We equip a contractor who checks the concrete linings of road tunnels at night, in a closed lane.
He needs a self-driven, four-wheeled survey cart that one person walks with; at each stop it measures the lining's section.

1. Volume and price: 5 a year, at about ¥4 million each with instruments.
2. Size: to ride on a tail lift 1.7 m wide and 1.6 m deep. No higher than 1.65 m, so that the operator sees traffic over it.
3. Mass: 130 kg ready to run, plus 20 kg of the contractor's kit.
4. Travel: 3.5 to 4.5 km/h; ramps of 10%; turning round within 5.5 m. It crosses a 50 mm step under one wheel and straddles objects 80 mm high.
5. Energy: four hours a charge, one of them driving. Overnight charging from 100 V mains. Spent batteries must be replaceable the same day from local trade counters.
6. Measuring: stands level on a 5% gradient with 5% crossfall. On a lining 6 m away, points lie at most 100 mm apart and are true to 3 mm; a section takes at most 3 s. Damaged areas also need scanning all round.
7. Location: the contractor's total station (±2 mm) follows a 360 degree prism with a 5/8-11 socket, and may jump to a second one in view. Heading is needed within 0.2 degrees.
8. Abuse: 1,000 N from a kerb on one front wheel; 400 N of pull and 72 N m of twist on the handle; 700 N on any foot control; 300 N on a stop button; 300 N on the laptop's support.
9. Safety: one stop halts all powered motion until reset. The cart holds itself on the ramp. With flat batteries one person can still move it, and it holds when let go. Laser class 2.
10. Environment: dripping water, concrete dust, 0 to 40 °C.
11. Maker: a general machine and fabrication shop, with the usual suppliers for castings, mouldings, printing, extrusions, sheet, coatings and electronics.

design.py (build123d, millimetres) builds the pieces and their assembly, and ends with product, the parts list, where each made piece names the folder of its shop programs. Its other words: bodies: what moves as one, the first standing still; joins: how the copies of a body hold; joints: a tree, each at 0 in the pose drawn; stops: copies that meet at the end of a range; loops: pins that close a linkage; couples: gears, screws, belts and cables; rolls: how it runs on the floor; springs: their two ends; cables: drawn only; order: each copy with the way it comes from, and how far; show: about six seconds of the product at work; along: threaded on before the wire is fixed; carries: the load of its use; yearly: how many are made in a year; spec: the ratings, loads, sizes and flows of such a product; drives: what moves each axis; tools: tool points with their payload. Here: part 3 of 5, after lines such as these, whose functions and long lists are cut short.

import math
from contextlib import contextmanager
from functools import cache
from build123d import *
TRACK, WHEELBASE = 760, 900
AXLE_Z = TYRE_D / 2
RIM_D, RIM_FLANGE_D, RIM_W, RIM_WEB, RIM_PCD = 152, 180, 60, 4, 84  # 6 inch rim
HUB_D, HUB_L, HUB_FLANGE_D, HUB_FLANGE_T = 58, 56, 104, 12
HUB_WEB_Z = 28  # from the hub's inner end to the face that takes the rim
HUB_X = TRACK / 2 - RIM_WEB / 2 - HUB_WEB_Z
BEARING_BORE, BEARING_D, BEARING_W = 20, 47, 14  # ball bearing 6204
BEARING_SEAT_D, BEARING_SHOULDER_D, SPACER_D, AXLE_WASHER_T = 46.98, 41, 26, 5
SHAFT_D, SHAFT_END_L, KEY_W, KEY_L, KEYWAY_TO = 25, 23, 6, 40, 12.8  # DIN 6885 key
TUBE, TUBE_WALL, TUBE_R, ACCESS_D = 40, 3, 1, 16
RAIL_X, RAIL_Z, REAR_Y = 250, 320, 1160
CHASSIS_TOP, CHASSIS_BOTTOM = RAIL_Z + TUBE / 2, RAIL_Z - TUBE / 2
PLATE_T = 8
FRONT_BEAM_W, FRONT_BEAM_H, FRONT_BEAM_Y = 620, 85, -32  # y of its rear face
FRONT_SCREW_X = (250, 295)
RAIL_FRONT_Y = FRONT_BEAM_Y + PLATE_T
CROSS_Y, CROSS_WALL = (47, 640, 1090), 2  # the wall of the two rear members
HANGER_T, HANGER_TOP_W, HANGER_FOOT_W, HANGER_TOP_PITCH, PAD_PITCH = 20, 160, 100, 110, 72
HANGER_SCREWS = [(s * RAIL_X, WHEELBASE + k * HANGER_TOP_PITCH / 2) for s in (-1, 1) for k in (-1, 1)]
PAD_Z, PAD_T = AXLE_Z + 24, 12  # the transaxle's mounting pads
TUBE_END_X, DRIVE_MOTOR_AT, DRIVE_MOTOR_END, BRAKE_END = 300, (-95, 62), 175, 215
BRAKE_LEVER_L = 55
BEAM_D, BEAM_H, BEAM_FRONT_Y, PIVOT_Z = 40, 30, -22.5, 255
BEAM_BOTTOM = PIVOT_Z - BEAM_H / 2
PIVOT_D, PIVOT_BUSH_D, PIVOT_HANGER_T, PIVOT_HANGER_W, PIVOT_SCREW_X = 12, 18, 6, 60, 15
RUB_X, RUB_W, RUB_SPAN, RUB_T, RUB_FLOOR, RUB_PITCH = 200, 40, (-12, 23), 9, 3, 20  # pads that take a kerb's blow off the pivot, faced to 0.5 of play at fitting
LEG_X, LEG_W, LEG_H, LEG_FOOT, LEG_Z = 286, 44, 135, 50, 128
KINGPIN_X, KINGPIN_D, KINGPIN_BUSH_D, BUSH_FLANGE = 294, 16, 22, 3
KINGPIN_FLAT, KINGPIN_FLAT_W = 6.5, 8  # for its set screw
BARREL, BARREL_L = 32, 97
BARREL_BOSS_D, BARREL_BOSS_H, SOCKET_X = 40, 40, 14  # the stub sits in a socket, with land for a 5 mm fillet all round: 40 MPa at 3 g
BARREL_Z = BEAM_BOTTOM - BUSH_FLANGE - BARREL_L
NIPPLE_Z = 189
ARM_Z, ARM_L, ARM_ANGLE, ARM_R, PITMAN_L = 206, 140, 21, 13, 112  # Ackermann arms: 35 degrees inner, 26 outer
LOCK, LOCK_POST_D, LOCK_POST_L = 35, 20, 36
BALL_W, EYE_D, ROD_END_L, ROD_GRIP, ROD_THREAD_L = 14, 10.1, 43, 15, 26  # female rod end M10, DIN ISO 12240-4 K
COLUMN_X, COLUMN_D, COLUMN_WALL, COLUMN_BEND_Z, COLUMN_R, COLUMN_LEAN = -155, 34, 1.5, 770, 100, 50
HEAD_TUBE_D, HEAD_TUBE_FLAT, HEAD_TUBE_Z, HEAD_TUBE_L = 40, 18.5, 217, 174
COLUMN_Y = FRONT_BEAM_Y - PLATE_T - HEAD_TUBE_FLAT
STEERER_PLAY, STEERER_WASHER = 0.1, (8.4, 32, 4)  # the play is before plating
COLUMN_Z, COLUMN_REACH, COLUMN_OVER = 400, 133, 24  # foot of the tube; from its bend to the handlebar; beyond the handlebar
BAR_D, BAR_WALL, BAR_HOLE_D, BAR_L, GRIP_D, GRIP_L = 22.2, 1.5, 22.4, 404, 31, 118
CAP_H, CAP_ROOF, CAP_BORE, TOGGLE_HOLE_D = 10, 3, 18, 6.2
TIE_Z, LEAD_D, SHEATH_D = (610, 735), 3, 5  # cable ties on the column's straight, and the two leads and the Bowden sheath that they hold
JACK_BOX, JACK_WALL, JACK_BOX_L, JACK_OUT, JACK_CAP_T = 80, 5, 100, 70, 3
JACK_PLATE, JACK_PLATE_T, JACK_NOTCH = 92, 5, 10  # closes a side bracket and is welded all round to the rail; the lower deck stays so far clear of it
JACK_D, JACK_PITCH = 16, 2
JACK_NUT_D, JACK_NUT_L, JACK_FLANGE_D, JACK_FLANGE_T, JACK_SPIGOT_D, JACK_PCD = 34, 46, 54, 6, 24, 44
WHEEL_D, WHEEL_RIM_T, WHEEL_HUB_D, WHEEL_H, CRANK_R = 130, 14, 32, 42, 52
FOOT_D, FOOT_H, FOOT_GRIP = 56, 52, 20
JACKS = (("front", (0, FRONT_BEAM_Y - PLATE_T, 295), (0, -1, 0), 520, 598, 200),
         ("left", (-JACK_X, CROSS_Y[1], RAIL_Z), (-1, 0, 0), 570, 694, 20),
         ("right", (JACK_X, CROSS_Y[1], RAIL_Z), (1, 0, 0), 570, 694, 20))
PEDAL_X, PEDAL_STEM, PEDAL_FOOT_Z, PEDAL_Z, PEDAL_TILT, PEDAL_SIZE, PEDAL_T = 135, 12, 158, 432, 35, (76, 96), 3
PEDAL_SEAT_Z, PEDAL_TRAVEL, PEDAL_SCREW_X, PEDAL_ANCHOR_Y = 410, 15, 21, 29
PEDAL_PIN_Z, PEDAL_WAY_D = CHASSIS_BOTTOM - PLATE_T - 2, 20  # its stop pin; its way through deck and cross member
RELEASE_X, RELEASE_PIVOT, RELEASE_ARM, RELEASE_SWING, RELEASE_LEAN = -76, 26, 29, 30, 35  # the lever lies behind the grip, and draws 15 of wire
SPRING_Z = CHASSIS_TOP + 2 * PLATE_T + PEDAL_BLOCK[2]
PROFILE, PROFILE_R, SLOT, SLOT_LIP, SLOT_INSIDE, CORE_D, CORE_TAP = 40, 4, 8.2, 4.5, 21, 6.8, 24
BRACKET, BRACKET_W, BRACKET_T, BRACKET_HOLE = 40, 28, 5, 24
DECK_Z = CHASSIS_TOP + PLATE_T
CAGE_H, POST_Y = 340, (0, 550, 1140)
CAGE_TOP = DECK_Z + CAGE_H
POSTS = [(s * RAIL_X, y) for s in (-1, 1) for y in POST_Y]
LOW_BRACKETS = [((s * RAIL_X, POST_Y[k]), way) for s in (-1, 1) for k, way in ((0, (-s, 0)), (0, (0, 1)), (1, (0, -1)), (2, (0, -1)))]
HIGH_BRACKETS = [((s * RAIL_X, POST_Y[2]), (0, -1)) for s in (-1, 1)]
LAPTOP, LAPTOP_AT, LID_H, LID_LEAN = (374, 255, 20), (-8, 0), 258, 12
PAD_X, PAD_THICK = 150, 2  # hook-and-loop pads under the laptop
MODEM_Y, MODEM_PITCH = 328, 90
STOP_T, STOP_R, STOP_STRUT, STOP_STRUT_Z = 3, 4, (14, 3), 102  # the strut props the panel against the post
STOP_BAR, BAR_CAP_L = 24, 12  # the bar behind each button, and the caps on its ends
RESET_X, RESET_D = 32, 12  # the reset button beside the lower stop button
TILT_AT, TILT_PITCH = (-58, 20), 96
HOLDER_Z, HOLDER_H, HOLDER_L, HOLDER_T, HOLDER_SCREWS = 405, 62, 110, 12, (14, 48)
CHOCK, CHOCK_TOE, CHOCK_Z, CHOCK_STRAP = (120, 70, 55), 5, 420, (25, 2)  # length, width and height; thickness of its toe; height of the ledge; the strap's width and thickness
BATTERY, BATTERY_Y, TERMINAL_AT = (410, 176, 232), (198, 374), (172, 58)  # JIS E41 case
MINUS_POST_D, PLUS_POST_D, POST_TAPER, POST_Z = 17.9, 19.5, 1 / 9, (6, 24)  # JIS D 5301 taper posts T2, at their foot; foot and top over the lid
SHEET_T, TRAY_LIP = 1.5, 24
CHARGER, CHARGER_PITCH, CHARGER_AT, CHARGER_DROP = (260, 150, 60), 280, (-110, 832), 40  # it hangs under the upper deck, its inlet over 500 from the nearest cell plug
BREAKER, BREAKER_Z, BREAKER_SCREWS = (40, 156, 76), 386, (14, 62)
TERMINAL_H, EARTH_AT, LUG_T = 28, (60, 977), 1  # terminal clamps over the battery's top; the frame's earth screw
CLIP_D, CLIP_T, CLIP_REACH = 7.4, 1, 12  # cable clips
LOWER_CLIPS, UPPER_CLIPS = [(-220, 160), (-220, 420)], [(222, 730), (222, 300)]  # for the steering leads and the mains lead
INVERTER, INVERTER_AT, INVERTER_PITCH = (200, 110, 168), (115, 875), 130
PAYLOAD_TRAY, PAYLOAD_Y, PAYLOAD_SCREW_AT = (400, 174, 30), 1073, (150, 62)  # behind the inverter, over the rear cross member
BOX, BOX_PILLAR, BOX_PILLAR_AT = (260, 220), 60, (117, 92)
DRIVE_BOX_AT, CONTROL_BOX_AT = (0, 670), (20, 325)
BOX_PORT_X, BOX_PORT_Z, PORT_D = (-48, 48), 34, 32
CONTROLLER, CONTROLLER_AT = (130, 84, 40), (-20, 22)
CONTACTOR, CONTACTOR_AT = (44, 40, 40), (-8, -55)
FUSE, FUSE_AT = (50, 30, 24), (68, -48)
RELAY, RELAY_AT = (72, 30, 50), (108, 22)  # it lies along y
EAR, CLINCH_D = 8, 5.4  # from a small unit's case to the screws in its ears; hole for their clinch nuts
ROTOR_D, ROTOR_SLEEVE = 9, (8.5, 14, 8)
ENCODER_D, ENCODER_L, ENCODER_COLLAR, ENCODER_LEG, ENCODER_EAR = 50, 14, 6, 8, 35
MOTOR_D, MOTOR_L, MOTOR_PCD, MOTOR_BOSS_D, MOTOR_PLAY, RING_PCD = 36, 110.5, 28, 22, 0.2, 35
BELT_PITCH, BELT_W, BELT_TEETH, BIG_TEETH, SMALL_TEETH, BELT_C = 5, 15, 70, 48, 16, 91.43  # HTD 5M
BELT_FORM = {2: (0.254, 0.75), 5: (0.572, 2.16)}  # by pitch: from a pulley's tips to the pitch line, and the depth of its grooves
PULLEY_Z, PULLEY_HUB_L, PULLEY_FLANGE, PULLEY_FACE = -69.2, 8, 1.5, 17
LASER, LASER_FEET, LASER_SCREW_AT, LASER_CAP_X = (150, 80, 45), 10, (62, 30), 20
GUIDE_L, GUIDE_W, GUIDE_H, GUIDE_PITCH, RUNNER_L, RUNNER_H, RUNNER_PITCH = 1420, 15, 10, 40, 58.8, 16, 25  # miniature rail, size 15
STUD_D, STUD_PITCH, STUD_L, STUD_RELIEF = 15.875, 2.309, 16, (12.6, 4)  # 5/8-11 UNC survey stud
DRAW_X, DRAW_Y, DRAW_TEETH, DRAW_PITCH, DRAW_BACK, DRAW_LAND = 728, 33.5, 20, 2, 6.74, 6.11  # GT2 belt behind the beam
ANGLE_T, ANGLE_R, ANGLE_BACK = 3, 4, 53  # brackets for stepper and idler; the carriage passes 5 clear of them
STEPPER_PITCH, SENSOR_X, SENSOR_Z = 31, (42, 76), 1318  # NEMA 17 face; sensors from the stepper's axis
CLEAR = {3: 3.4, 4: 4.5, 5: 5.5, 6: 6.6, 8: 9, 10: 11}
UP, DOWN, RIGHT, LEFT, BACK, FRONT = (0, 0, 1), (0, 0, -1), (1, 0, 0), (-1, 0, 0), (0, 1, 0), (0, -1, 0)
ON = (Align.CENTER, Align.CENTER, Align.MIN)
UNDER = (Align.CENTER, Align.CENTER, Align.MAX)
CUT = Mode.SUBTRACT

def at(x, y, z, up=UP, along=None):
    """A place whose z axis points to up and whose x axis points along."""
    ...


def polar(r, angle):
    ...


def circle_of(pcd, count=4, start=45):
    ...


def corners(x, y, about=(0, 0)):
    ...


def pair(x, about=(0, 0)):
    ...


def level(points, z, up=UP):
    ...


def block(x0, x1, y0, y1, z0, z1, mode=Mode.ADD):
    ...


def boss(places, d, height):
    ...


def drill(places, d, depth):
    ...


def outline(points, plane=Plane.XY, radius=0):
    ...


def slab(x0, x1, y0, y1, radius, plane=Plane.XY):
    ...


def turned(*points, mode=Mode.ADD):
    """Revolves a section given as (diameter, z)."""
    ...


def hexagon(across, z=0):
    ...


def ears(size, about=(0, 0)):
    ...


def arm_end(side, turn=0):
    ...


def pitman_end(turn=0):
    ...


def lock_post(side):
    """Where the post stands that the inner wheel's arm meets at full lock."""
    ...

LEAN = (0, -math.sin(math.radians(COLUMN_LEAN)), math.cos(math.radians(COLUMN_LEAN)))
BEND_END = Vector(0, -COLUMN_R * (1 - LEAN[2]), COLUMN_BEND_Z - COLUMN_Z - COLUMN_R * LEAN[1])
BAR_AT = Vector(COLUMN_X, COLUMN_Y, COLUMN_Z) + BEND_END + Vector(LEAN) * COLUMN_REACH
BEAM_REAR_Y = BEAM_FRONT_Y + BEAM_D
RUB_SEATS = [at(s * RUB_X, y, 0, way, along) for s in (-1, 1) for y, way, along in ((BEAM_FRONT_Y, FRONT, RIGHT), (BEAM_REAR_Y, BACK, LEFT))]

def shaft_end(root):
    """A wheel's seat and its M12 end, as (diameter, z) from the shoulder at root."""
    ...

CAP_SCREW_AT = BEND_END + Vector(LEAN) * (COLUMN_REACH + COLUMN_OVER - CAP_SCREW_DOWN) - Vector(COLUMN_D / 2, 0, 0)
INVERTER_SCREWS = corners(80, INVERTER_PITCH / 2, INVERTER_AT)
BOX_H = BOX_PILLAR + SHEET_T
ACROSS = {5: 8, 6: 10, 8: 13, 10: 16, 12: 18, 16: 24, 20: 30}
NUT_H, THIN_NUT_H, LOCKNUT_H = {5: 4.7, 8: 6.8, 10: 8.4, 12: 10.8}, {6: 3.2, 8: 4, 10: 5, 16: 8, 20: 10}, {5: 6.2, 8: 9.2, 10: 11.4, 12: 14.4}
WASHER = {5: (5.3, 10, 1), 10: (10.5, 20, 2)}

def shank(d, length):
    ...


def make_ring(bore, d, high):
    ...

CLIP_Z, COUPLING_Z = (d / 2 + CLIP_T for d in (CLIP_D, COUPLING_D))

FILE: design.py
def make_rim():
    d, bead = RIM_D, RIM_W / 2
    half = [(HUB_D, RIM_WEB / 2), (112, RIM_WEB / 2), (d - 10, 16), (d - 4, bead + 2), (RIM_FLANGE_D - 2, bead + 2.5), (RIM_FLANGE_D - 1, bead), (d, bead), (d, 14)]
    with BuildPart() as rim:
        turned(*half, *[(x, -z) for x, z in half[::-1]])
        drill(level(circle_of(RIM_PCD), RIM_WEB / 2), CLEAR[8], RIM_WEB)
        boss([at(68, 0, 11, (-0.5, 0, 0.87), BACK)], 8, 24)  # the tube's valve
    return rim.part


def across_x(x0, x1, *circles):
    """Bodies of the transaxle, as circles (y, z, diameter) from x0 to x1."""
    with BuildSketch(Plane.YZ.offset(x0)) as section:
        for y, z, d in circles:
            with Locations((y, z)):
                Circle(d / 2)
        if len(circles) > 1:
            (y0, z0, d0), (y1, z1, d1) = circles
            with Locations(((y0 + y1) / 2, (z0 + z1) / 2)):
                Rectangle(math.hypot(y1 - y0, z1 - z0), min(d0, d1) - 4, rotation=math.degrees(math.atan2(z1 - z0, y1 - y0)))
    extrude(section.sketch, x1 - x0, dir=RIGHT)


def make_transaxle():
    with BuildPart() as case:  # gear case and axle tubes, about the axle's middle
        across_x(-45, 45, (0, 0, 108), (*DRIVE_MOTOR_AT, 100))
        across_x(-4, 4, (0, 0, 118), (*DRIVE_MOTOR_AT, 112))
        across_x(-TUBE_END_X, TUBE_END_X, (0, 0, 40))
        for s in (-1, 1):
            across_x(*sorted((s * 45, s * 75)), (0, 0, 64))
            across_x(*sorted((s * (TUBE_END_X - 8), s * TUBE_END_X)), (0, 0, 84))
            block(s * (RAIL_X - 15), s * (RAIL_X + 15), -HANGER_FOOT_W / 2, HANGER_FOOT_W / 2, PAD_Z - AXLE_Z - PAD_T, PAD_Z - AXLE_Z)
            drill(level([(s * RAIL_X, y * PAD_PITCH / 2) for y in (-1, 1)], PAD_Z - AXLE_Z), CLEAR[10], PAD_T)
            drill([at(s * TUBE_END_X, 0, 0, (s, 0, 0))], SHAFT_D + 0.1, TUBE_END_X - 20)
            drill([at(s * TUBE_END_X, 0, z * ENCODER_EAR, (s, 0, 0)) for z in (-1, 1)], 3, 8)
    return case.part


def make_drive_motor():
    y, z = DRIVE_MOTOR_AT
    with BuildPart() as motor:  # with its spring-applied brake and the lug for the release cable
        across_x(45, DRIVE_MOTOR_END, (y, z, 96))
        across_x(DRIVE_MOTOR_END, BRAKE_END, (y, z, 82))
        block(90, 140, y - 58, y - 40, z - 16, z + 16)
        block(BRAKE_END - 12, BRAKE_END + 10, y - 52, y - 44, z + 20, z + 62)
        block(BRAKE_END - 12, BRAKE_END, y - 52, y - 20, z + 20, z + 30)
        drill([at(BRAKE_END + 4, y - 52, z + BRAKE_LEVER_L, FRONT)], 5.5, 8)
        drill([at(BRAKE_END, y, z, RIGHT)], 10.1, 20)
    return motor.part


def make_brake_lever():
    with BuildPart() as lever:
        with BuildSketch(Plane.XY.offset(1)):
            with Locations((0, BRAKE_LEVER_L / 2)):
                SlotCenterToCenter(BRAKE_LEVER_L, 14, rotation=90)
        extrude(amount=5)
        boss([at(0, 0, -19)], 10, 20)
    return lever.part


KEY_Z = HUB_X + HUB_L / 2


def make_half_shaft():
    with BuildPart() as shaft:
        turned((0, 21), (SHAFT_D, 21), (SHAFT_D, HUB_X), *shaft_end(HUB_X))
        with BuildSketch(Plane((BEARING_BORE / 2 - 3.5, 0, KEY_Z), x_dir=UP, z_dir=RIGHT)):
            SlotOverall(KEY_L, KEY_W)
        extrude(amount=5, mode=CUT)
    return shaft.part


def make_encoder(bore):
    with BuildPart() as encoder:  # on two legs
        boss([at(0, 0, ENCODER_LEG)], ENCODER_D, ENCODER_L)
        for s in (-1, 1):
            block(-5, 5, s * 22, s * 24, 0, ENCODER_LEG)
            block(-5, 5, s * 22, s * (ENCODER_EAR + 5), 0, 2)
        drill(level([(0, s * ENCODER_EAR) for s in (-1, 1)], 2), CLEAR[3], 2)
        drill([at(0, 0, ENCODER_LEG + ENCODER_L)], bore + 8.1, ENCODER_L)
    return encoder.part


def collar_screw(bore):
    return at(bore / 2 + 4, 0, ENCODER_LEG + ENCODER_L + ENCODER_COLLAR / 2, RIGHT)


def make_encoder_hub(bore):
    with BuildPart() as hub:
        add(Pos(0, 0, ENCODER_LEG) * make_ring(bore, bore + 8, ENCODER_L + ENCODER_COLLAR))
        drill([collar_screw(bore)], 3, bore / 2)
    return hub.part


def make_grip():
    bore = BAR_D - 0.6
    with BuildPart() as grip:  # from its open end
        ribs = [p for z in range(14, GRIP_L - 14, 10) for p in ((GRIP_D, z), (GRIP_D - 1.5, z + 1), (GRIP_D, z + 2))]
        turned((bore, 0), (GRIP_D + 3, 0), (GRIP_D + 3, 4), (GRIP_D, 6), *ribs, (GRIP_D, GRIP_L - 5), (GRIP_D + 1, GRIP_L - 3), (GRIP_D - 4, GRIP_L), (0, GRIP_L), (0, GRIP_L - 3), (bore, GRIP_L - 3))
    return grip.part


THROTTLE_X, THROTTLE_PIVOT = 76, -24


def make_throttle():
    with BuildPart() as housing:  # about the handlebar's axis
        boss([at(-7, 0, 0, RIGHT)], 30, 14)
        block(-9, 7, -9, 9, THROTTLE_PIVOT - 7, -10)
        block(-7, 8, -4.2, 4.2, THROTTLE_PIVOT - 8, THROTTLE_PIVOT + 7, CUT)
        drill([at(9, 0, 0, RIGHT)], BAR_D, 20)
        drill([at(0, -9, THROTTLE_PIVOT, FRONT)], 4.1, 18)
    return housing.part


def make_throttle_lever():
    with BuildPart() as lever:  # about its pivot
        extrude(outline([(-4, 4), (-4, -4), (24, -12), (72, -34), (75, -29), (26, -4), (4, 4)], Plane.XZ, 2), 4, both=True)
        boss([at(0, -9, 0, BACK)], 4, 18)
    return lever.part


RELEASE_WIRE = at(*polar(RELEASE_ARM, 90 + RELEASE_LEAN - RELEASE_SWING / 2), 0, (*polar(1, RELEASE_LEAN), 0), UP)  # from the nipple toward the sheath


def make_release_bracket():
    with BuildPart() as bracket:  # about the lever's pivot
        boss([at(-7, -RELEASE_PIVOT, 0, RIGHT)], 30, 14)
        extrude(outline([(-7, -18), (7, -18), (19, 38), (11, 50), (4, 45), (6, 22), (-7, 6)], radius=2), 7, both=True)
        boss([RELEASE_WIRE * Pos(0, 0, 28)], 9, 14)  # adjuster
        block(-8, 8, -8.5, 34, -3.2, 3.2, CUT)
        drill([RELEASE_WIRE * Pos(0, 0, 42)], SHEATH_D + 0.5, 30)
        drill([at(10, -RELEASE_PIVOT, 0, RIGHT)], BAR_D, 20)
        drill([at(0, 0, 7)], 5.1, 14)
    return bracket.part


def make_release_lever():
    with BuildPart() as lever:  # about its pivot
        extrude(outline([(5, -5), (4, 8), (-5, 32), (-14, 35), (-30, 31), (-60, 37), (-108, 61), (-111, 54), (-62, 29), (-28, 18), (-6, -5)], radius=2.5), 3, both=True)
        boss([at(0, 0, -7)], 5, 14)
    return lever.part


def make_toggle_switch():
    with BuildPart() as switch:
        block(-6.5, 6.5, -4, 4, -13, -3)
        block(-5, 5, -0.4, 0.4, -18, -13)
        turned((0, -3), (6, -3), (6, 5), (2.7, 5), (3.3, 13.5), (2, 14.7), (0, 14.7))
    return switch.part


def make_jack_foot():
    with BuildPart() as foot:  # a pad on a ball, with a tapped socket
        turned((0, 0), (FOOT_D, 0), (FOOT_D, 9), (FOOT_D - 14, 16), (24, 19), (16, 22), (16, 26), (0, 26))
        extrude(hexagon(24, 26), FOOT_H - 26)
        drill([at(0, 0, FOOT_H)], JACK_D, FOOT_GRIP + 2)
    return foot.part


def make_crank_handle():
    with BuildPart() as handle:
        turned(*shank(8, 12), (14, 0), (14, 5), (11, 9), (12, 18), (17, 38), (16, 48), (10, 54), (0, 55))
    return handle.part


def make_thumb_screw():
    with BuildPart() as screw:
        turned(*shank(6, 16), (10, 0), (10, 4), (22, 5), (22, 11), (20, 12), (0, 12))
    return screw.part


# ======================================================================== bought: supply and instruments
def post_taper(d):
    """A battery post's flank from its foot to its top, as (diameter, z)."""
    return [(d - POST_TAPER * (z - POST_Z[0]), z) for z in POST_Z]


def make_battery():
    length, w, h = BATTERY
    with BuildPart() as battery:
        extrude(slab(3 - length / 2, length / 2 - 3, 3 - w / 2, w / 2 - 3, 8), h - 26)
        extrude(slab(-length / 2, length / 2, -w / 2, w / 2, 8), 14)
        extrude(slab(-length / 2, length / 2, -w / 2, w / 2, 8, Plane.XY.offset(h - 26)), 26)
        for s, d in ((-1, MINUS_POST_D), (1, PLUS_POST_D)):
            (_, foot), (tip, top) = post_taper(d)
            block(s * (length / 2 - 4), s * length / 2, -45, 45, h - 44, h - 26)  # lifting ledges
            boss([at(s * TERMINAL_AT[0], -TERMINAL_AT[1], h)], 30, foot)
            with Locations((s * TERMINAL_AT[0], -TERMINAL_AT[1], h + foot)):
                Cone(d / 2, tip / 2, top - foot, align=ON)
        drill(level([(x * 60 - 150, 20) for x in range(6)], h), 26, 2)  # cell plugs
    return battery.part


def terminal_clamp(d):
    turned((32, POST_Z[0]), (32, TERMINAL_H - 3), (26, TERMINAL_H), (0, TERMINAL_H), (0, POST_Z[1]), *post_taper(d)[::-1])
    block(-8, 8, -27, -12, 7, 21)  # its jaws, with the head and the nut of their bolt
    extrude(at(0, -21, 14, RIGHT) * hexagon(ACROSS[5]), 13, both=True)


def make_terminal_clamp(d):
    with BuildPart() as clamp:  # under its insulating cover
        terminal_clamp(d)
    return clamp.part


def make_terminal_fuse():
    with BuildPart() as clamp:
        terminal_clamp(PLUS_POST_D)
        block(-11, 11, 10, 48, 6, TERMINAL_H)
    return clamp.part


def make_earth_lug():
    with BuildPart() as lug:
        Cylinder(5, LUG_T, align=ON)
        block(-9, 0, -2, 2, 0, LUG_T)
        boss([at(-7, 0, 2.6, LEFT)], 5, 10)
        drill([at(0, 0, LUG_T)], 5.3, LUG_T)
    return lug.part


def make_unit(size, screw=4, fins=0, ear=EAR):
    """A cased unit with a fixing ear at each end."""
    length, w, h = size
    with BuildPart() as case:
        extrude(slab(-length / 2, length / 2, -w / 2, w / 2, 4), h)
        chamfer(case.edges().group_by(Axis.Z)[-1], 1.5)
        block(-length / 2 - ear - 6, length / 2 + ear + 6, -10, 10, 0, 3)
        drill(level(pair(length / 2 + ear), 3), CLEAR[screw], 3)
        for k in range(fins):
            y = (k - (fins - 1) / 2) * (w - 16) / (fins - 1)
            block(8 - length / 2, length / 2 - 8, y - 2, y + 2, h - 6, h, CUT)
    return case.part

def make_charger():
    with BuildPart() as charger:
        add(make_unit(CHARGER, 5, fins=14, ear=(CHARGER_PITCH - CHARGER[0]) / 2))
        block(-CHARGER[0] / 2, 16 - CHARGER[0] / 2, -49.5, -25, 20, 36.5, CUT)  # IEC 60320 C14 inlet
    return charger.part


def make_inverter():
    length, w, h = INVERTER
    with BuildPart() as inverter:
        extrude(slab(-w / 2, w / 2, 3, h, 12, Plane.YZ), length / 2, both=True)
        block(-92, 92, -INVERTER_PITCH / 2 - 8, INVERTER_PITCH / 2 + 8, 0, 3)
        drill(level(corners(80, INVERTER_PITCH / 2), 3), CLEAR[5], 3)
        for z in range(30, h - 20, 14):
            for s in (-1, 1):
                block(10 - length / 2, length / 2 - 10, s * (w / 2 - 3), s * w / 2, z, z + 5, CUT)
        block(length / 2 - 2, length / 2, -20, 20, 90, 130, CUT)  # the mains outlet
        boss([at(-length / 2, s * 25, 60, LEFT) for s in (-1, 1)], 14, 14)  # the battery terminals
    return inverter.part


def make_breaker():
    w, length, h = BREAKER
    with BuildPart() as breaker:  # its back lies on z = 0, over the post's slot; x runs rearward
        extrude(slab(-16, length - 16, 0, h, 6), w)
        chamfer(breaker.edges().group_by(Axis.Z)[-1], 3)
        boss([at(80, h / 2, w)], 44, 5)
        block(58, 102, h / 2 - 5, h / 2 + 5, w, w + 16)
        with Locations(*level([(0, y) for y in BREAKER_SCREWS], w)):
            CounterBoreHole(CLEAR[6] / 2, 6, w - 5)
    return breaker.part


def make_tilt_sensor():
    with BuildPart() as sensor:
        block(-TILT_PITCH / 2 - 8, TILT_PITCH / 2 + 8, -22, 22, 0, 4)
        block(-26, 26, -20, 20, 0, 24)
        boss([at(0, -22, 40, BACK)], 74, 44)
        drill([at(0, -22, 40, FRONT)], 56, 2)
        boss([at(-34, 0, 40, LEFT)], 12, 12)
        drill(level(pair(TILT_PITCH / 2), 4), CLEAR[5], 4)
    return sensor.part


def make_zero_button():
    with BuildPart() as button:  # in the tilt sensor's face
        turned((0, 0), (16, 0), (16, 2), (13, 4), (0, 4))
    return button.part


def make_modem():
    with BuildPart() as modem:  # its back lies on the shelf's edge; x runs rearward
        extrude(slab(-38, 38, -17, 17, 5), 24)
        block(-MODEM_PITCH / 2 - 6, MODEM_PITCH / 2 + 6, -6, 6, 0, 3)
        drill(level(pair(MODEM_PITCH / 2), 3), CLEAR[4], 3)
    return modem.part


def make_aerial_base():
    with BuildPart() as base:
        turned((0, 0), (22, 0), (22, 20), (10, 28), (0, 28))
    return base.part


def make_aerial():
    with BuildPart() as whip:
        turned((0, 28), (7, 28), (6, 55), (3, 60), (3, 100), (0, 100))
    return whip.part


def make_laptop():
    w, depth, h = LAPTOP
    with BuildPart() as base:
        extrude(slab(-w / 2, w / 2, -depth / 2, depth / 2, 8), h)
        block(-50, 50, -112, -52, h - 0.6, h, CUT)  # touch pad
        drill([at(x, -depth / 2, h / 2, FRONT) for x in (66, 76, 86)], 4, 1)  # status lights
        block(-170, 170, -34, 84, h - 2, h, CUT)
        with Locations((0, 25, h - 2)), GridLocations(21, 19, 16, 6):
            Box(18, 16, 2, align=ON)
        for s in (-1, 1):
            block(s * 110, s * 150, depth / 2 - 16, depth / 2 - 2, h, h + 3)  # hinges
    return base.part


SCREEN = (344, 210)


def make_laptop_lid():
    w = LAPTOP[0]
    with BuildPart() as lid:  # its face lies on z = 0, its lower edge on y = 0
        extrude(slab(-w / 2, w / 2, 0, LID_H, 8), -9)
        block(-20, 20, LID_H, LID_H + 4, -8, -1)  # catch
        block(-SCREEN[0] / 2 - 1.5, SCREEN[0] / 2 + 1.5, 26.5, 29.5 + SCREEN[1], -2, 0, CUT)
    return lid.part


def make_laptop_screen():
    with BuildPart() as screen:
        block(-SCREEN[0] / 2, SCREEN[0] / 2, 28, 28 + SCREEN[1], -2, -1)
    return screen.part


def make_laptop_pad():
    with BuildPart() as pad:  # the hook half and the loop half as one
        extrude(slab(-25, 25, -90, 90, 3), PAD_THICK)
    return pad.part


def make_stop_button():
    with BuildPart() as button:
        turned((0, -28), (15, -28), (15, -9.5), (16, -9.5), (16, 0), (20, 0), (20, 5), (12, 5), (12, 13), (0, 13))
        for s in (-1, 1):
            block(s * 4 - 1.4, s * 4 + 1.4, -0.3, 0.3, -34, -28)
    return button.part


def make_stop_head():
    with BuildPart() as head:
        turned((0, 13), (30, 13), (30, 27), (0, 27))
        fillet(head.edges().group_by(Axis.Z)[-1], 7)
    return head.part


def make_bar_cap():
    with BuildPart() as cap:  # the bar ends at z = 0, and stretches it
        extrude(slab(-STOP_T / 2 - 1.5, STOP_T / 2 + 1.5, -STOP_BAR / 2 - 1.5, STOP_BAR / 2 + 1.5, 1.5, Plane.XY.offset(-BAR_CAP_L)), BAR_CAP_L + 1.5)
        fillet(cap.edges().group_by(Axis.Z)[-1], 1)
        block(-STOP_T / 2, STOP_T / 2, 0.2 - STOP_BAR / 2, STOP_BAR / 2 - 0.2, -BAR_CAP_L, 0, CUT)
    return cap.part


RESET_TAB = (2.5, -23)  # each side of the axis; their ends


def make_reset_button():
    x, end = RESET_TAB
    with BuildPart() as button:
        turned((0, -18), (10, -18), (10, -12), (RESET_D, -12), (RESET_D, 0), (14, 0), (14, 0.7), (12.4, 1.5), (9, 1.5), (9, 1.8), (0, 1.8))
        for s in (-1, 1):
            block(s * x - 0.25, s * x + 0.25, -1.1, 1.1, end, -18)
    return button.part


def make_reset_nut():
    with BuildPart() as nut:
        extrude(hexagon(14), 3)
        drill([at(0, 0, 3)], RESET_D, 3)
    return nut.part


def make_gear_motor():
    with BuildPart() as motor:
        turned((8.1, 2.5), (MOTOR_BOSS_D, 2.5), (MOTOR_BOSS_D, 0), (MOTOR_D, 0), (MOTOR_D, -39.5), (35.8, -39.5), (35.8, -96.5), (34, -96.5), (34, -MOTOR_L), (0, -MOTOR_L), (0, -10), (8.1, -10))
        drill(level(circle_of(MOTOR_PCD), 0), 3, 7)
    return motor.part


def make_motor_shaft(d, length, flat):
    with BuildPart() as shaft:
        turned((0, -9.9), (d, -9.9), (d, length - 0.4), (d - 0.8, length), (0, length))
        block(-d, d / 2 - flat, -d, d, 5, length, CUT)
    return shaft.part


PULLEY_SCREWS = (LEFT, FRONT)  # the first set screw bears on the shaft's flat


def make_pulley(teeth, pitch, bore, hub_d, flange_d, screw, ways=PULLEY_SCREWS, hub_l=PULLEY_HUB_L, face=PULLEY_FACE, flange=PULLEY_FLANGE):
    (under, depth), low = BELT_FORM[pitch], hub_l + flange
    d = teeth * pitch / math.pi - 2 * under
    with BuildPart() as pulley:
        boss([at(0, 0, 0)], hub_d, low)
        boss([at(0, 0, low)], d, face)
        with BuildSketch(Plane.XY.offset(low)):
            with PolarLocations(d / 2 - depth + 0.32 * pitch + 0.5, teeth):
                SlotCenterToCenter(1, 0.64 * pitch)
        extrude(amount=face, mode=CUT)
        if flange_d:
            boss([at(0, 0, hub_l), at(0, 0, low + face)], flange_d, flange)
        drill([at(0, 0, 0, DOWN)], bore, low + face + flange)
        drill([at(0, 0, hub_l / 2, way) * Pos(0, 0, hub_d / 2) for way in ways], screw, hub_d / 2)
    return pulley.part


def make_belt(r1, r2, centres, thick, width):
    lean = math.degrees(math.asin((r1 - r2) / centres))
    with BuildPart() as belt:  # the back of a toothed belt round pulleys of those radii
        for out, mode in ((thick, Mode.ADD), (0, CUT)):
            (x1, y1), (x2, y2) = polar(r1 + out, 90 - lean), polar(r2 + out, 90 - lean)
            with BuildSketch():
                with BuildLine():
                    Line((x1, y1), (centres + x2, y2))
                    ThreePointArc((centres + x2, y2), (centres + r2 + out, 0), (centres + x2, -y2))
                    Line((centres + x2, -y2), (x1, -y1))
                    ThreePointArc((x1, -y1), (-r1 - out, 0), (x1, y1))
                make_face()
            extrude(amount=width / 2, both=True, mode=mode)
    return belt.part


def make_scanner_belt():
    return make_belt(*(n * BELT_PITCH / (2 * math.pi) - BELT_FORM[BELT_PITCH][0] for n in (BIG_TEETH, SMALL_TEETH)), BELT_C, 1.17, BELT_W)


def make_draw_belt():
    # an open belt whose ends meet in the clamp, drawn endless
    return make_belt(DRAW_LAND, DRAW_LAND, 2 * DRAW_X, DRAW_BACK - DRAW_LAND, 6)


def make_slip_ring():
    with BuildPart() as stator:  # its flange lies on z = 0
        turned((ROTOR_D + 0.1, 0), (44, 0), (44, 2.5), (22, 2.5), (22, 26), (0, 26), (0, 20), (ROTOR_D + 0.1, 20))
        drill(level(circle_of(RING_PCD, 3, 60), 2.5), CLEAR[3], 2.5)
    return stator.part


def make_slip_ring_rotor():
    with BuildPart() as rotor:
        turned((0, -12), (ROTOR_D - 1, -12), (ROTOR_D, -11.5), (ROTOR_D, 19.9), (0, 19.9))
    return rotor.part


def make_rangefinder():
    length, w, h = LASER
    with BuildPart() as laser:  # stands on four feet and looks along x
        extrude(slab(-length / 2, length / 2, -w / 2, w / 2, 8, Plane.XY.offset(LASER_FEET)), h)
        chamfer(laser.edges().group_by(Axis.Z)[-1], 3)
        boss(level(corners(*LASER_SCREW_AT), 0), 12, LASER_FEET)
        drill(level(corners(*LASER_SCREW_AT), LASER_FEET + h), CLEAR[4], LASER_FEET + h)
    return laser.part


def make_lens_hood():
    with BuildPart() as hood:
        extrude(slab(-28, 28, -17, 17, 8), 22)
        drill([at(-9, 0, 22)], 26, 16)
        drill([at(16, 0, 22)], 10, 16)
    return hood.part


def make_laser_cap():
    with BuildPart() as cap:  # over the service socket in its outer face
        turned((0, 0), (24, 0), (24, 6), (21, 8), (0, 8))
    return cap.part


def make_laser_plug():
    with BuildPart() as plug:
        turned((0, 0), (26, 0), (26, 8), (18, 10), (18, 34), (26, 36), (26, 56), (10, 62), (0, 62))
    return plug.part


def make_guide_rail():
    with BuildPart() as rail:
        half = [(GUIDE_W / 2, 0), (GUIDE_W / 2, 5), (6.3, 6), (6.3, 7.5), (GUIDE_W / 2, 8.5), (GUIDE_W / 2, GUIDE_H)]
        extrude(outline(half + [(-y, z) for y, z in half[::-1]], Plane.YZ), GUIDE_L / 2, both=True)
        with Locations((0, 0, GUIDE_H)), GridLocations(GUIDE_PITCH, 0, 35, 1):
            CounterBoreHole(1.75, 3, 4.5)
    return rail.part


def make_runner():
    with BuildPart() as runner:
        block(-RUNNER_L / 2, RUNNER_L / 2, -16, 16, 4, RUNNER_H)
        half = [(7.55, 0), (7.55, 5.05), (6.35, 6.05), (6.35, 7.45), (7.55, 8.45), (7.55, GUIDE_H + 0.05)]
        extrude(outline(half + [(-y, z) for y, z in half[::-1]], Plane.YZ), RUNNER_L, both=True, mode=CUT)
        drill(level(corners(RUNNER_PITCH / 2, RUNNER_PITCH / 2), RUNNER_H), 3, 4.5)
    return runner.part


def make_stepper():
    with BuildPart() as motor:
        Box(42.3, 42.3, 40, align=UNDER)
        chamfer(motor.edges().filter_by(Axis.Z), 4.5)
        Cylinder(11, 2, align=ON)
        drill([at(0, 0, 2)], 5.1, 12)
        drill(level(corners(STEPPER_PITCH / 2, STEPPER_PITCH / 2), 0), 3, 4.5)
    return motor.part


IDLER_GAP = ANGLE_BACK - ANGLE_T - DRAW_Y - 4.5  # from the angle to the idler


def make_idler():
    with BuildPart() as idler:
        turned((8, 0), (18, 0), (18, 1), (2 * DRAW_LAND, 1), (2 * DRAW_LAND, 8), (18, 8), (18, 9), (8, 9))
    return idler.part


def make_idler_sleeve():
    with BuildPart() as inner:
        turned((5, -IDLER_GAP), (8, -IDLER_GAP), (8, -0.1), (7.9, -0.1), (7.9, 9.5), (5, 9.5))
    return inner.part


def make_proximity_switch():
    with BuildPart() as switch:
        turned((0, 0), (8, 0), (8, 30), (6.5, 30), (6.5, 36), (0, 36))
    return switch.part


PRISM_Z = (48, 98)  # undersides of the two caps, from the foot


def make_prism_body():
    low, high = PRISM_Z
    with BuildPart() as body:
        turned((STUD_D, 0), (46, 0), (46, 26), (34, 30), (34, low - 6), (52, low), (80, low), (80, low + 6), (10, low + 6), (10, high), (82, high), (82, high + 6), (16, high + 8), (12, high + 14), (2, high + 22),
               (0, high + 22), (0, STUD_L + 3), (STUD_D, STUD_L + 3))
        boss([at(20, 0, 20, RIGHT)], 18, 14)  # release button
    return body.part


def make_prism_glass():
    low, high = PRISM_Z[0] + 6, PRISM_Z[1]
    with BuildPart() as glass:  # six corner cubes in a ring
        under, over = ([Vector(*polar(36, turn + 120 * k), z) for k in range(3)] for turn, z in ((0, low), (60, high)))
        facets = [under, over] + [f for k in range(3) for f in ([under[k], under[(k + 1) % 3], over[k]], [over[k], over[(k + 1) % 3], under[(k + 1) % 3]])]
        add(Solid(Shell([Face(Wire.make_polygon(f)) for f in facets])).fix())
        drill([at(0, 0, high)], 10, high - low)
    return glass.part


def make_level():
    with BuildPart() as vial:
        turned(*shank(6, 7), (14, 0), (14, 8), (24, 10), (24, 22), (18, 24), (0, 24))
    return vial.part


# ======================================================================== places, in the order of assembly
# Every screw in a tapped hole, every set screw and the spindle nuts go in with medium thread locker
# The M12 axle nuts are tightened to 50 N m: 21 kN, or 140 MPa between a bearing and its shoulder
PLACES, BODIES, JOINS, STANDARD, STEPS = {}, {"chassis": []}, [], {}, [[]]


def copy_of(name, place, body):
    PLACES.setdefault(name, []).append(place)
    BODIES.setdefault(body, []).append(f"{name}-{len(PLACES[name])}")
    return BODIES[body][-1]


def axis_of(place):
    return [round(v, 6) + 0.0 for v in place.z_axis.direction]


def spot(place, x=0, y=0, z=0):
    return [round(v, 3) + 0.0 for v in (place * Pos(x, y, z)).position]


def put(name, *places, body="chassis", way=None, travel=60):
    """One step for the copies that come from the same side: from way, or else along their own z axis."""
    copies, sides = [], {}
    for place in places:
        copies.append(copy_of(name, place, body))
        sides.setdefault(tuple(way or axis_of(place)), []).append(copies[-1])
    STEPS[-1] += [{"put": names, "from": list(side), "travel": travel} for side, names in sides.items()]
    return copies


def put_unit(*parts, way, travel=60):
    """The parts (name, place, body) of one bought unit, in one step."""
    copies = [copy_of(*part) for part in parts]
    STEPS[-1].append({"put": copies, "from": list(way), "travel": travel})
    return copies


@contextmanager
def aside(name, way=UP, travel=100):
    """What is built aside, and then put on as one."""
    STEPS.append([])
    yield
    steps = STEPS.pop()
    STEPS[-1] += [{"group": name, "steps": steps}, {"put": ["@" + name], "from": list(way), "travel": travel}]


def by_path(*moves):
    """Gives the last step several straight moves, from its place outward."""
    STEPS[-1][-1] = {"put": STEPS[-1][-1]["put"], "path": [list(move) for move in moves]}


def join(how, copies, *others):
    JOINS.extend([a, b, how] for a in copies for other in others for b in other)


def standard(name, sold_as, *places, **more):
    STANDARD[name] = {"bought": sold_as}
    return put(name, *places, **more)


def screws(d, length, *places, kind="Cap screw", **more):
    norm = {"Cap screw": "ISO4762", "Button screw": "ISO7380", "Hex bolt": "ISO4017", "Set screw": "ISO4026", "Threaded rod": "ROD"}[kind]
    return standard(f"{kind} M{d}x{length}", f"{norm} M{d}x{length}", *places, **{"travel": length + 10, **more})


def nuts(d, *places, kind="Locknut", **more):
    norm = {"Locknut": "ISO7040", "Nut": "ISO4032", "Thin nut": "ISO4035", "Washer": "ISO7089"}[kind]
    return standard(f"{kind} M{d}", f"{norm} M{d}", *places, **{"travel": 30, **more})


def dowels(dowel, holder, *places, **more):
    """Pressed into their holder; each place is the mouth of its hole."""
    d, length, deep = dowel
    join("press", standard(f"Dowel {d}x{length}", f"ISO2338 {d}x{length}", *[p * Pos(0, 0, -deep) for p in places], travel=deep + 5, **more), holder)


def on(place, points, z, up=UP):
    return [place * p for p in level(points, z, up)]


def slot_nuts(d, places, way, travel):
    """Slid in from the profile's end, the farthest first; each place is on the profile's face."""
    for place in sorted(places, key=lambda p: p.position.dot(Vector(way))):
        put(f"Slot nut M{d}", place * Pos(0, 0, -SLOT_LIP), way=way, travel=travel)


def bracket_at(post, way, z, up=UP):
    return at(post[0] + way[0] * PROFILE / 2, post[1] + way[1] * PROFILE / 2, z, up, (*way, 0))


def bracket_seat(place):
    return place * at(0, 0, BRACKET_HOLE, RIGHT, UP)


def brackets(places, foot_screw):
    for place in places:
        put("Corner bracket", place, way=[a + b for a, b in zip(axis_of(place), axis_of(bracket_seat(place)))], travel=40)
    screws(6, 16, *[bracket_seat(p) * Pos(0, 0, BRACKET_T) for p in places], travel=100)
    screws(6, foot_screw, *[p * Pos(BRACKET_HOLE, 0, BRACKET_T) for p in places], travel=100)


def bearings(place, z0, z1, spacer, holder, inner_body, outer_body):
    """Two ball bearings and the spacer between them, pressed into their holder from both ends; gives the inner rings."""
    rings = []
    for z, s in ((z0, -1), (z1 - BEARING_W, 1)):
        if s > 0:
            put(spacer, place * Pos(0, 0, z0 + BEARING_W), body=inner_body)
        inner, outer = put_unit(("Bearing inner ring", place * Pos(0, 0, z), inner_body), ("Bearing outer ring", place * Pos(0, 0, z), outer_body), way=[s * v for v in axis_of(place)], travel=20)
        join("press", [outer], holder)
        rings.append(inner)
    return rings


def wheel_on(hub, body):
    """The tyre on its rim, and the bolts that hold the rim to the hub."""
    rim = hub * Pos(0, 0, HUB_WEB_Z + RIM_WEB / 2)
    put_unit(("Tyre", rim, body), ("Rim", rim, body), way=axis_of(hub), travel=100)
    screws(8, 16, *on(rim, circle_of(RIM_PCD), RIM_WEB / 2), kind="Hex bolt", body=body)


def axle_nut(hub, body):
    put("Axle washer", hub * Pos(0, 0, HUB_L), body=body, travel=30)
    nuts(12, hub * Pos(0, 0, HUB_L + AXLE_WASHER_T), body=body)


SIDES = (("left", -1), ("right", 1))
JACK_BOXES = {name: at(*root, way, (-way[1], way[0], 0)) for name, root, way, *_ in JACKS}


def jack_bracket(name, carrier):
    box = put("Jack bracket", JACK_BOXES[name])
    join("weld", box, carrier, put("Jack cap", JACK_BOXES[name] * Pos(0, 0, JACK_BOX_L)))


# ---- The chassis: a TIG-welded aluminium ladder
rail_at = [at(s * RAIL_X, RAIL_FRONT_Y, RAIL_Z, BACK) for _, s in SIDES]
rails = put("Side rail", rail_at[0], way=UP)
members = put("Front cross member", at(0, CROSS_Y[0], RAIL_Z, RIGHT), way=UP) + put("Cross member", *[at(0, y, RAIL_Z, RIGHT) for y in CROSS_Y[1:]], way=UP)
rails += put("Side rail", rail_at[1], way=RIGHT)
join("weld", members, rails)
for rail, place in zip(rails, (at(-RAIL_X, RAIL_FRONT_Y, RAIL_Z, FRONT) * Pos(0, 0, PLATE_T) * Rot(0, 180, 0), at(RAIL_X, RAIL_FRONT_Y, RAIL_Z, FRONT))):
    join("weld", put("Rail end plate", place, way=FRONT), [rail])
rear_hanger = at(0, CROSS_Y[0] - TUBE / 2, PIVOT_Z, FRONT)
join("weld", put("Pivot hanger", rear_hanger), members[:1])
join("weld", put("Axle guide", *[at(s * RUB_X - PLATE_T / 2, CROSS_Y[0] - TUBE / 2, CHASSIS_BOTTOM, RIGHT) for _, s in SIDES], way=DOWN), members[:1])
for rail, (side, _) in zip(rails, SIDES):
    jack_plate = put("Jack plate", JACK_BOXES[side] * Pos(0, 0, -JACK_PLATE_T))
    join("weld", jack_plate, [rail])
    jack_bracket(side, jack_plate)

# ---- Front beam with head tube and jack bracket; the stay is welded in once it is screwed home, and its top beads are dressed flush
steering = at(COLUMN_X, COLUMN_Y, 0)
front_beam_at = at(0, FRONT_BEAM_Y, RAIL_Z, FRONT)
with aside("front beam", FRONT):
    front_beam = put("Front beam", front_beam_at)
    join("weld", put("Pivot hanger", at(0, FRONT_BEAM_Y, PIVOT_Z, FRONT) * Pos(0, 0, -PIVOT_HANGER_T), way=BACK), front_beam)
    head_tube = put("Head tube", steering * Pos(0, 0, HEAD_TUBE_Z), way=FRONT)
    join("weld", head_tube, front_beam)
    jack_bracket("front", front_beam)
screws(8, 16, *on(front_beam_at, [(s * x, 0) for _, s in SIDES for x in FRONT_SCREW_X], PLATE_T), kind="Button screw")
join("weld", put("Column stay", at(COLUMN_X, FRONT_BEAM_Y, RAIL_Z, BACK), way=UP), front_beam, members[:1])
join("press", put("Column bush", steering * at(0, 0, HEAD_TUBE_Z, DOWN), steering * at(0, 0, HEAD_TUBE_Z + HEAD_TUBE_L), travel=25), head_tube)

# ---- Hangers of the rear axle
put("Axle hanger", *[at(s * RAIL_X - HANGER_T / 2, WHEELBASE, PAD_Z, RIGHT) for _, s in SIDES], way=DOWN)
put("Hanger sleeve", *level(HANGER_SCREWS, CHASSIS_BOTTOM + TUBE_WALL))
screws(8, 60, *level(HANGER_SCREWS, CHASSIS_TOP))

# ---- Lower deck and cage posts
put("Lower deck", at(0, 0, CHASSIS_TOP))
cage_posts = put("Cage post", *level(POSTS, DECK_Z))
screws(8, 30, *level(POSTS, CHASSIS_TOP - TUBE_WALL, DOWN), travel=80)
for rail, (_, s) in zip(rails, SIDES):
    join("snap", put("Bumper", at(s * RAIL_X, POST_Y[0], CHASSIS_BOTTOM), way=DOWN, travel=15), [rail])
    join("press", put("Tube plug", at(s * RAIL_X, REAR_Y, RAIL_Z, BACK), travel=15), [rail])
low_brackets = [bracket_at(*b, DECK_Z) for b in LOW_BRACKETS]
high_brackets = [bracket_at(*b, CAGE_TOP, DOWN) for b in HIGH_BRACKETS]
breaker_at = at(RAIL_X + PROFILE / 2, POST_Y[0], BREAKER_Z, RIGHT)
holder_at = at(RAIL_X - 15, REAR_Y + HOLDER_T, HOLDER_Z, FRONT)
breaker_seats = [breaker_at * at(0, y, 0, UP, BACK) for y in BREAKER_SCREWS]
holder_seats = [at(RAIL_X, REAR_Y, HOLDER_Z + z, BACK, UP) for z in HOLDER_SCREWS]
chock_ledge = bracket_at(POSTS[2], (-1, 0), CHOCK_Z, DOWN)
slot_nuts(6, [bracket_seat(p) for p in low_brackets + high_brackets + [chock_ledge]] + breaker_seats + holder_seats, UP, CAGE_H)
brackets(low_brackets, 12)

# ---- Brake release pedal
pedal_at = at(PEDAL_X, CROSS_Y[0], 0)
tread_at = pedal_at * Pos(0, 0, PEDAL_Z) * Rot(PEDAL_TILT, 0, 0)
put("Pedal block", pedal_at * Pos(0, 0, DECK_Z))
put("Pedal guide", pedal_at * at(0, 0, SPRING_Z, DOWN), way=UP)
put("Pedal sleeve", *on(pedal_at, pair(PEDAL_SCREW_X), CHASSIS_BOTTOM), way=DOWN)
put("Pedal guide", pedal_at * Pos(0, 0, CHASSIS_BOTTOM - PLATE_T), way=DOWN)
screws(5, 100, *on(pedal_at, pair(PEDAL_SCREW_X), SPRING_Z))
nuts(5, *on(pedal_at, pair(PEDAL_SCREW_X), CHASSIS_BOTTOM - PLATE_T, DOWN))
with aside("pedal", UP, 220):
    stem = put("Pedal stem", at(PEDAL_X, CROSS_Y[0], PEDAL_FOOT_Z, UP, BACK), body="pedal")
    join("weld", put("Pedal plate", tread_at, body="pedal"), stem)
    join("weld", put("Spring seat", pedal_at * Pos(0, 0, PEDAL_SEAT_Z), body="pedal", way=DOWN, travel=250), stem)
    put("Pedal spring", pedal_at * Pos(0, 0, SPRING_Z), way=DOWN, travel=250)
join("press", standard("Stop pin", "ISO2338 4x20", at(PEDAL_X, CROSS_Y[0] + 10, PEDAL_PIN_Z, FRONT), body="pedal", travel=17), stem)

# ---- Front axle with its knuckles
with aside("front axle", DOWN, 150):
    beam = put("Axle beam", at(0, 0, PIVOT_Z), body="front axle")
    legs = [put(f"{side.capitalize()} axle leg", at(s * LEG_X, BEAM_FRONT_Y - PLATE_T, LEG_Z), body="front axle", way=FRONT)[0] for side, s in SIDES]
    brace = put("Axle brace", at(0, BEAM_FRONT_Y, AXLE_Z, FRONT), body="front axle")
    join("weld", legs, beam, brace)
    join("weld", brace, beam)
    join("press", put("Pivot bush", at(0, BEAM_FRONT_Y, PIVOT_Z, FRONT), at(0, BEAM_REAR_Y, PIVOT_Z, BACK), body="front axle", travel=20), beam)
    for side, s in SIDES:
        knuckle, kingpin = f"{side} knuckle", at(s * KINGPIN_X, 0, 0)
        with aside(knuckle, (s, 0, 0), 60):
            barrel = put("Knuckle barrel", kingpin * at(0, 0, BARREL_Z, UP, (s, 0, 0)), body=knuckle)
            join("weld", put("Stub axle", at(s * (KINGPIN_X + SOCKET_X), 0, AXLE_Z, (s, 0, 0)), body=knuckle), barrel)
            join("weld", put("Knuckle arm", kingpin * (Pos(0, 0, ARM_Z) if s > 0 else Pos(0, 0, ARM_Z + PLATE_T) * Rot(0, 180, 0)), body=knuckle, way=BACK), barrel)
            join("press", put("Kingpin bush", kingpin * at(0, 0, BARREL_Z, DOWN), kingpin * at(0, 0, BARREL_Z + BARREL_L), body=knuckle, travel=20), barrel)
            put("Grease nipple", kingpin * at(-s * BARREL / 2, 0, NIPPLE_Z, (-s, 0, 0)), body=knuckle, travel=10)
        put("Kingpin", kingpin * Pos(0, 0, PIVOT_Z), body="front axle", travel=150)
        screws(6, 10, kingpin * at(0, KINGPIN_FLAT + 10, PIVOT_Z, BACK), kind="Set screw", body="front axle")
    lock_posts = level([lock_post(s) for _, s in SIDES], BEAM_BOTTOM, DOWN)
    put("Lock post", *lock_posts, body="front axle")
    screws(10, 55, *[p * Pos(0, 0, LOCK_POST_L) for p in lock_posts], kind="Hex bolt", body="front axle")
    rub_pads = [Pos(0, 0, PIVOT_Z) * seat for seat in RUB_SEATS]
    put("Rubbing pad", *rub_pads, body="front axle")
    screws(5, 12, *[p for pad in rub_pads for p in on(pad, pair(RUB_PITCH / 2), RUB_FLOOR)], body="front axle")
put("Pivot pin", rear_hanger, way=BACK, travel=70)
screws(5, 10, *on(rear_hanger, pair(PIVOT_SCREW_X), -5, DOWN))

# ---- Steering column and rods
bar_at, column_top = at(*BAR_AT), at(*(BAR_AT + Vector(LEAN) * COLUMN_OVER), LEAN)
release_at = bar_at * Pos(RELEASE_X, RELEASE_PIVOT, 0)
with aside("column", UP, 220):
    column = put("Column", steering * Pos(0, 0, COLUMN_Z), body="column")
    join("weld", put("Steerer", steering * Pos(0, 0, COLUMN_Z), body="column", way=DOWN), column)
    handlebar = put("Handlebar", at(*BAR_AT, RIGHT), body="column", travel=250)
    join("weld", handlebar, column)
    throttle = put_unit(("Throttle", bar_at * Pos(THROTTLE_X, 0, 0), "column"), ("Throttle lever", bar_at * Pos(THROTTLE_X, 0, THROTTLE_PIVOT), "throttle lever"), way=RIGHT, travel=150)
    release = put_unit(("Release bracket", release_at, "column"), ("Release lever", release_at, "release lever"), way=LEFT, travel=150)
    join("clamp", throttle[:1] + release[:1], handlebar)
    join("press", put("Grip", *[bar_at * at(s * (BAR_L / 2 + 3 - GRIP_L), 0, 0, (s, 0, 0)) for _, s in SIDES], body="column", travel=GRIP_L + 5), handlebar)
    with aside("column cap", LEAN, 30):
        put("Column cap", column_top, body="column")
        put("Direction switch", column_top * Pos(0, 0, CAP_H), body="column", way=[-v for v in LEAN], travel=40)
        standard("Switch nut", "ISO4035 M6x0.75", column_top * Pos(0, 0, CAP_H), body="column", travel=20)
    screws(3, 8, steering * Pos(0, 0, COLUMN_Z) * at(*CAP_SCREW_AT, LEFT), body="column")
    bend_ties = [at(*(Vector(COLUMN_X, COLUMN_Y, COLUMN_Z) + BEND_END + Vector(LEAN) * d), LEAN) for d in (2, 72)]
    for name, places in (("Long cable tie", [steering * Pos(0, 0, z) for z in TIE_Z]), ("Cable tie", bend_ties)):
        join("tie", put(name, *places, body="column", way=UP), column)
        STEPS[-1][-1] = {"put": STEPS[-1][-1]["put"], "in_place": "tied"}
put("Pitman arm", steering * Pos(0, 0, ARM_Z), body="column", way=DOWN, travel=15)
put("Steerer washer", steering * at(0, 0, ARM_Z, DOWN), body="column", travel=30)
screws(8, 20, steering * at(0, 0, ARM_Z - STEERER_WASHER[2], DOWN), body="column")

BALL_OFF = WASHER[10][2] + BALL_W / 2
TIE_Z_BALL, DRAG_Z_BALL = ARM_Z + PLATE_T + BALL_OFF, ARM_Z - BALL_OFF


def link(name, ends, carriers, z, way):
    """A rod with a right-hand and a left-hand end, which turning it adjusts."""
    body, heading = name.lower(), (Vector(*ends[1]) - Vector(*ends[0])).normalized()
    with aside(body, way, 8):
        put(name, at(*(Vector(*ends[0], z) + Vector(*ends[1], z)) / 2, tuple(heading), UP), body=body)
        for end, carrier, hand, inward in zip(ends, carriers, ("", " left"), (heading, -heading)):
            eye, out = at(*end, z, UP, tuple(inward)), tuple(-inward)
            put("Jam nut" + hand, eye * at(ROD_END_L, 0, 0, RIGHT), body=body, way=out, travel=30)
            put_unit(("Rod end" + hand, eye, body), ("Rod end ball" + hand, eye, carrier), way=out, travel=25)
    for end, carrier in zip(ends, carriers):
        nuts(10, at(*end, z - way[2] * BALL_W / 2, [-v for v in way]), kind="Washer", body=carrier, way=BACK)


link("Tie rod", (arm_end(-1), arm_end(1)), ("left knuckle", "right knuckle"), TIE_Z_BALL, UP)
link("Drag link", (pitman_end(), arm_end(1)), ("column", "right knuckle"), DRAG_Z_BALL, DOWN)
for end, carrier, top, bottom, length in ((arm_end(-1), "left knuckle", TIE_Z_BALL + BALL_W / 2, ARM_Z, 40), (arm_end(1), "right knuckle", TIE_Z_BALL + BALL_W / 2, DRAG_Z_BALL - BALL_W / 2, 55),
                                          (pitman_end(), "column", ARM_Z + PLATE_T, DRAG_Z_BALL - BALL_W / 2, 40)):
    screws(10, length, at(*end, top), kind="Hex bolt", body=carrier, travel=length + 1)
    if carrier == "column":  # comes in from the left, behind the axle guide
        by_path((0, 0, length + 1), (0, 35, 0), (-RAIL_X, 0, 0))
    nuts(10, at(*end, bottom, DOWN), body=carrier)

# ---- Front wheels
for side, s in SIDES:
    hub_at, wheel = at(s * HUB_X, 0, AXLE_Z, (s, 0, 0)), f"{side} front wheel"
    with aside(f"{side} front hub", (s, 0, 0), 90):
        bearings(hub_at, 0, HUB_L, "Hub spacer", put("Front hub", hub_at, body=wheel), f"{side} knuckle", wheel)
    axle_nut(hub_at, f"{side} knuckle")
    wheel_on(hub_at, wheel)

# ---- Transaxle, wheel encoders and rear wheels
axle_at = at(0, WHEELBASE, AXLE_Z)
brake_at = axle_at * at(BRAKE_END, *DRIVE_MOTOR_AT, RIGHT)
shaft_at = {side: axle_at * at(0, 0, 0, (s, 0, 0)) for side, s in SIDES}
put_unit(("Transaxle", axle_at, "chassis"), ("Drive motor", axle_at, "chassis"), ("Brake lever", brake_at, "brake lever"),
         *[("Half shaft", shaft_at[side], f"{side} rear wheel") for side, _ in SIDES], way=DOWN, travel=150)
screws(10, 30, *level(corners(RAIL_X, PAD_PITCH / 2, (0, WHEELBASE)), PAD_Z - PAD_T, DOWN), kind="Hex bolt")
for side, s in SIDES:
    wheel, encoder_at, hub_at = f"{side} rear wheel", shaft_at[side] * Pos(0, 0, TUBE_END_X), shaft_at[side] * Pos(0, 0, HUB_X)
    put_unit(("Wheel encoder", encoder_at, "chassis"), ("Wheel encoder hub", encoder_at, wheel), way=(s, 0, 0), travel=140)
    screws(3, 4, encoder_at * collar_screw(SHAFT_D), kind="Set screw", body=wheel)
    screws(3, 8, *on(encoder_at, [(0, y * ENCODER_EAR) for y in (-1, 1)], 2))
    put("Key", shaft_at[side] * at(BEARING_BORE / 2 - 3.5, 0, KEY_Z, RIGHT, UP), body=wheel, travel=10)
    put("Rear hub", hub_at, body=wheel, travel=90)
    axle_nut(hub_at, wheel)
    wheel_on(hub_at, wheel)

# ---- Jacks
JACK_RANGE = {}

for name, root, way, rod_l, top, crank in JACKS:
    jack, box = f"{name} jack", JACK_BOXES[name]
    for piece, s in (("Jack guide", 1), ("Jack nut", -1)):
        seat = box * at(0, s * JACK_BOX / 2, JACK_OUT, (0, s, 0))
        put(piece, seat, travel=15)
        screws(5, 12, *on(seat, pair(JACK_PCD / 2), JACK_FLANGE_T))
    axis = at(root[0] + way[0] * JACK_OUT, root[1] + way[1] * JACK_OUT, 0) * Rot(0, 0, crank)
    foot_top, wheel_z = top - rod_l + FOOT_GRIP, top - THIN_NUT_H[16] - 1 - WHEEL_H
    screws(JACK_D, rod_l, axis * Pos(0, 0, top), kind="Threaded rod", body=jack, travel=320)
    nuts(JACK_D, axis * Pos(0, 0, foot_top), kind="Thin nut", body=jack, way=DOWN, travel=40)
    put("Jack foot", axis * Pos(0, 0, foot_top - FOOT_H), body=jack, way=DOWN, travel=30)
    put("Handwheel", axis * Pos(0, 0, wheel_z), body=jack)
    nuts(JACK_D, axis * Pos(0, 0, wheel_z + WHEEL_H), kind="Thin nut", body=jack)
    screws(6, 8, axis * at(WHEEL_HUB_D / 2, 0, wheel_z + 11, RIGHT), kind="Set screw", body=jack)
    put("Crank handle", axis * Pos(CRANK_R, 0, wheel_z + WHEEL_H), body=jack, travel=20)
    reach = JACK_BOX / 2 + JACK_NUT_L
    JACK_RANGE[name] = (axis, [360 / JACK_PITCH * mm for mm in (foot_top + THIN_NUT_H[16] - root[2] + reach, wheel_z - root[2] - reach)])


# ---- Supply, in the cage
def box_at(centre, z):
    return at(*centre, z, UP, BACK)


def small_unit(name, size, centre, box, tray, along=RIGHT):
    place = box * at(*centre, 0, UP, along)
    join("press", standard("Clinch nut", "CLINCH M4", *on(place, ears(size), 0, DOWN), travel=10), tray)
    put(name, place * Pos(0, 0, SHEET_T))
    screws(4, 8, *on(place, ears(size), SHEET_T + 3))


def grommets(centre, z, tray):
    ports = [box_at(centre, z) * at(s * BOX[1] / 2, y, BOX_PORT_Z, (s, 0, 0)) for s in (-1, 1) for y in BOX_PORT_X]
    join("snap", put("Grommet", *ports, travel=10), tray)


def cable_clips(places):
    put("Cable clip", *places, travel=20)
    screws(5, 8, *[p * Pos(CLIP_REACH, 0, 2 * CLIP_T) for p in places])


def coupling(name, place, body="chassis"):
    """A plug and its socket, held by a clip."""
    with aside(f"{name} coupling", axis_of(place), 20):
        join("clamp", put("Lead coupling", place * at(0, 0, COUPLING_Z, BACK), body=body), put("Coupling clip", place, body=body, way=axis_of(place * at(0, 0, 0, FRONT)), travel=25))
    screws(5, 8, place * Pos(CLIP_REACH, 0, 2 * CLIP_T), body=body)


def sealed_screws(places, body="chassis"):
    standard("Sealing washer", "NYLON M5", *places, body=body, travel=10)
    screws(5, 10, *[p * Pos(0, 0, WASHER[5][2]) for p in places], kind="Button screw", body=body)


def close_box(name, centre, z):
    pillars, top = corners(*BOX_PILLAR_AT, centre), z + BOX_H + SHEET_T
    put("Box pillar", *level(pillars, z + SHEET_T), travel=15)
    with aside(f"{name} lid", UP, 30):
        join("glue", put("Box lid", at(*centre, top, DOWN)), put("Lid gasket", at(*centre, z + BOX_H, DOWN), travel=20))
    sealed_screws(level(pillars, top))


drive_box = at(*DRIVE_BOX_AT, DECK_Z)
with aside("drive box", UP, 400):
    tray = put("Drive tray", box_at(DRIVE_BOX_AT, DECK_Z))
    grommets(DRIVE_BOX_AT, DECK_Z, tray)
    small_unit("Motor controller", CONTROLLER, CONTROLLER_AT, drive_box, tray)
    small_unit("Contactor", CONTACTOR, CONTACTOR_AT, drive_box, tray)
    small_unit("Fuse block", FUSE, FUSE_AT, drive_box, tray)
    small_unit("Stop relay", RELAY, RELAY_AT, drive_box, tray, BACK)
close_box("drive", DRIVE_BOX_AT, DECK_Z)
put("Inverter", at(*INVERTER_AT, DECK_Z))
screws(5, 10, *level(INVERTER_SCREWS, DECK_Z + 3))
cable_clips([at(x, y, DECK_Z, UP, LEFT) for x, y in LOWER_CLIPS])
put("Earth lug", at(*EARTH_AT, DECK_Z))  # on a spot that is masked in anodising
screws(5, 8, at(*EARTH_AT, DECK_Z + LUG_T))
payload_at = at(0, PAYLOAD_Y, DECK_Z)
put("Payload tray", payload_at)
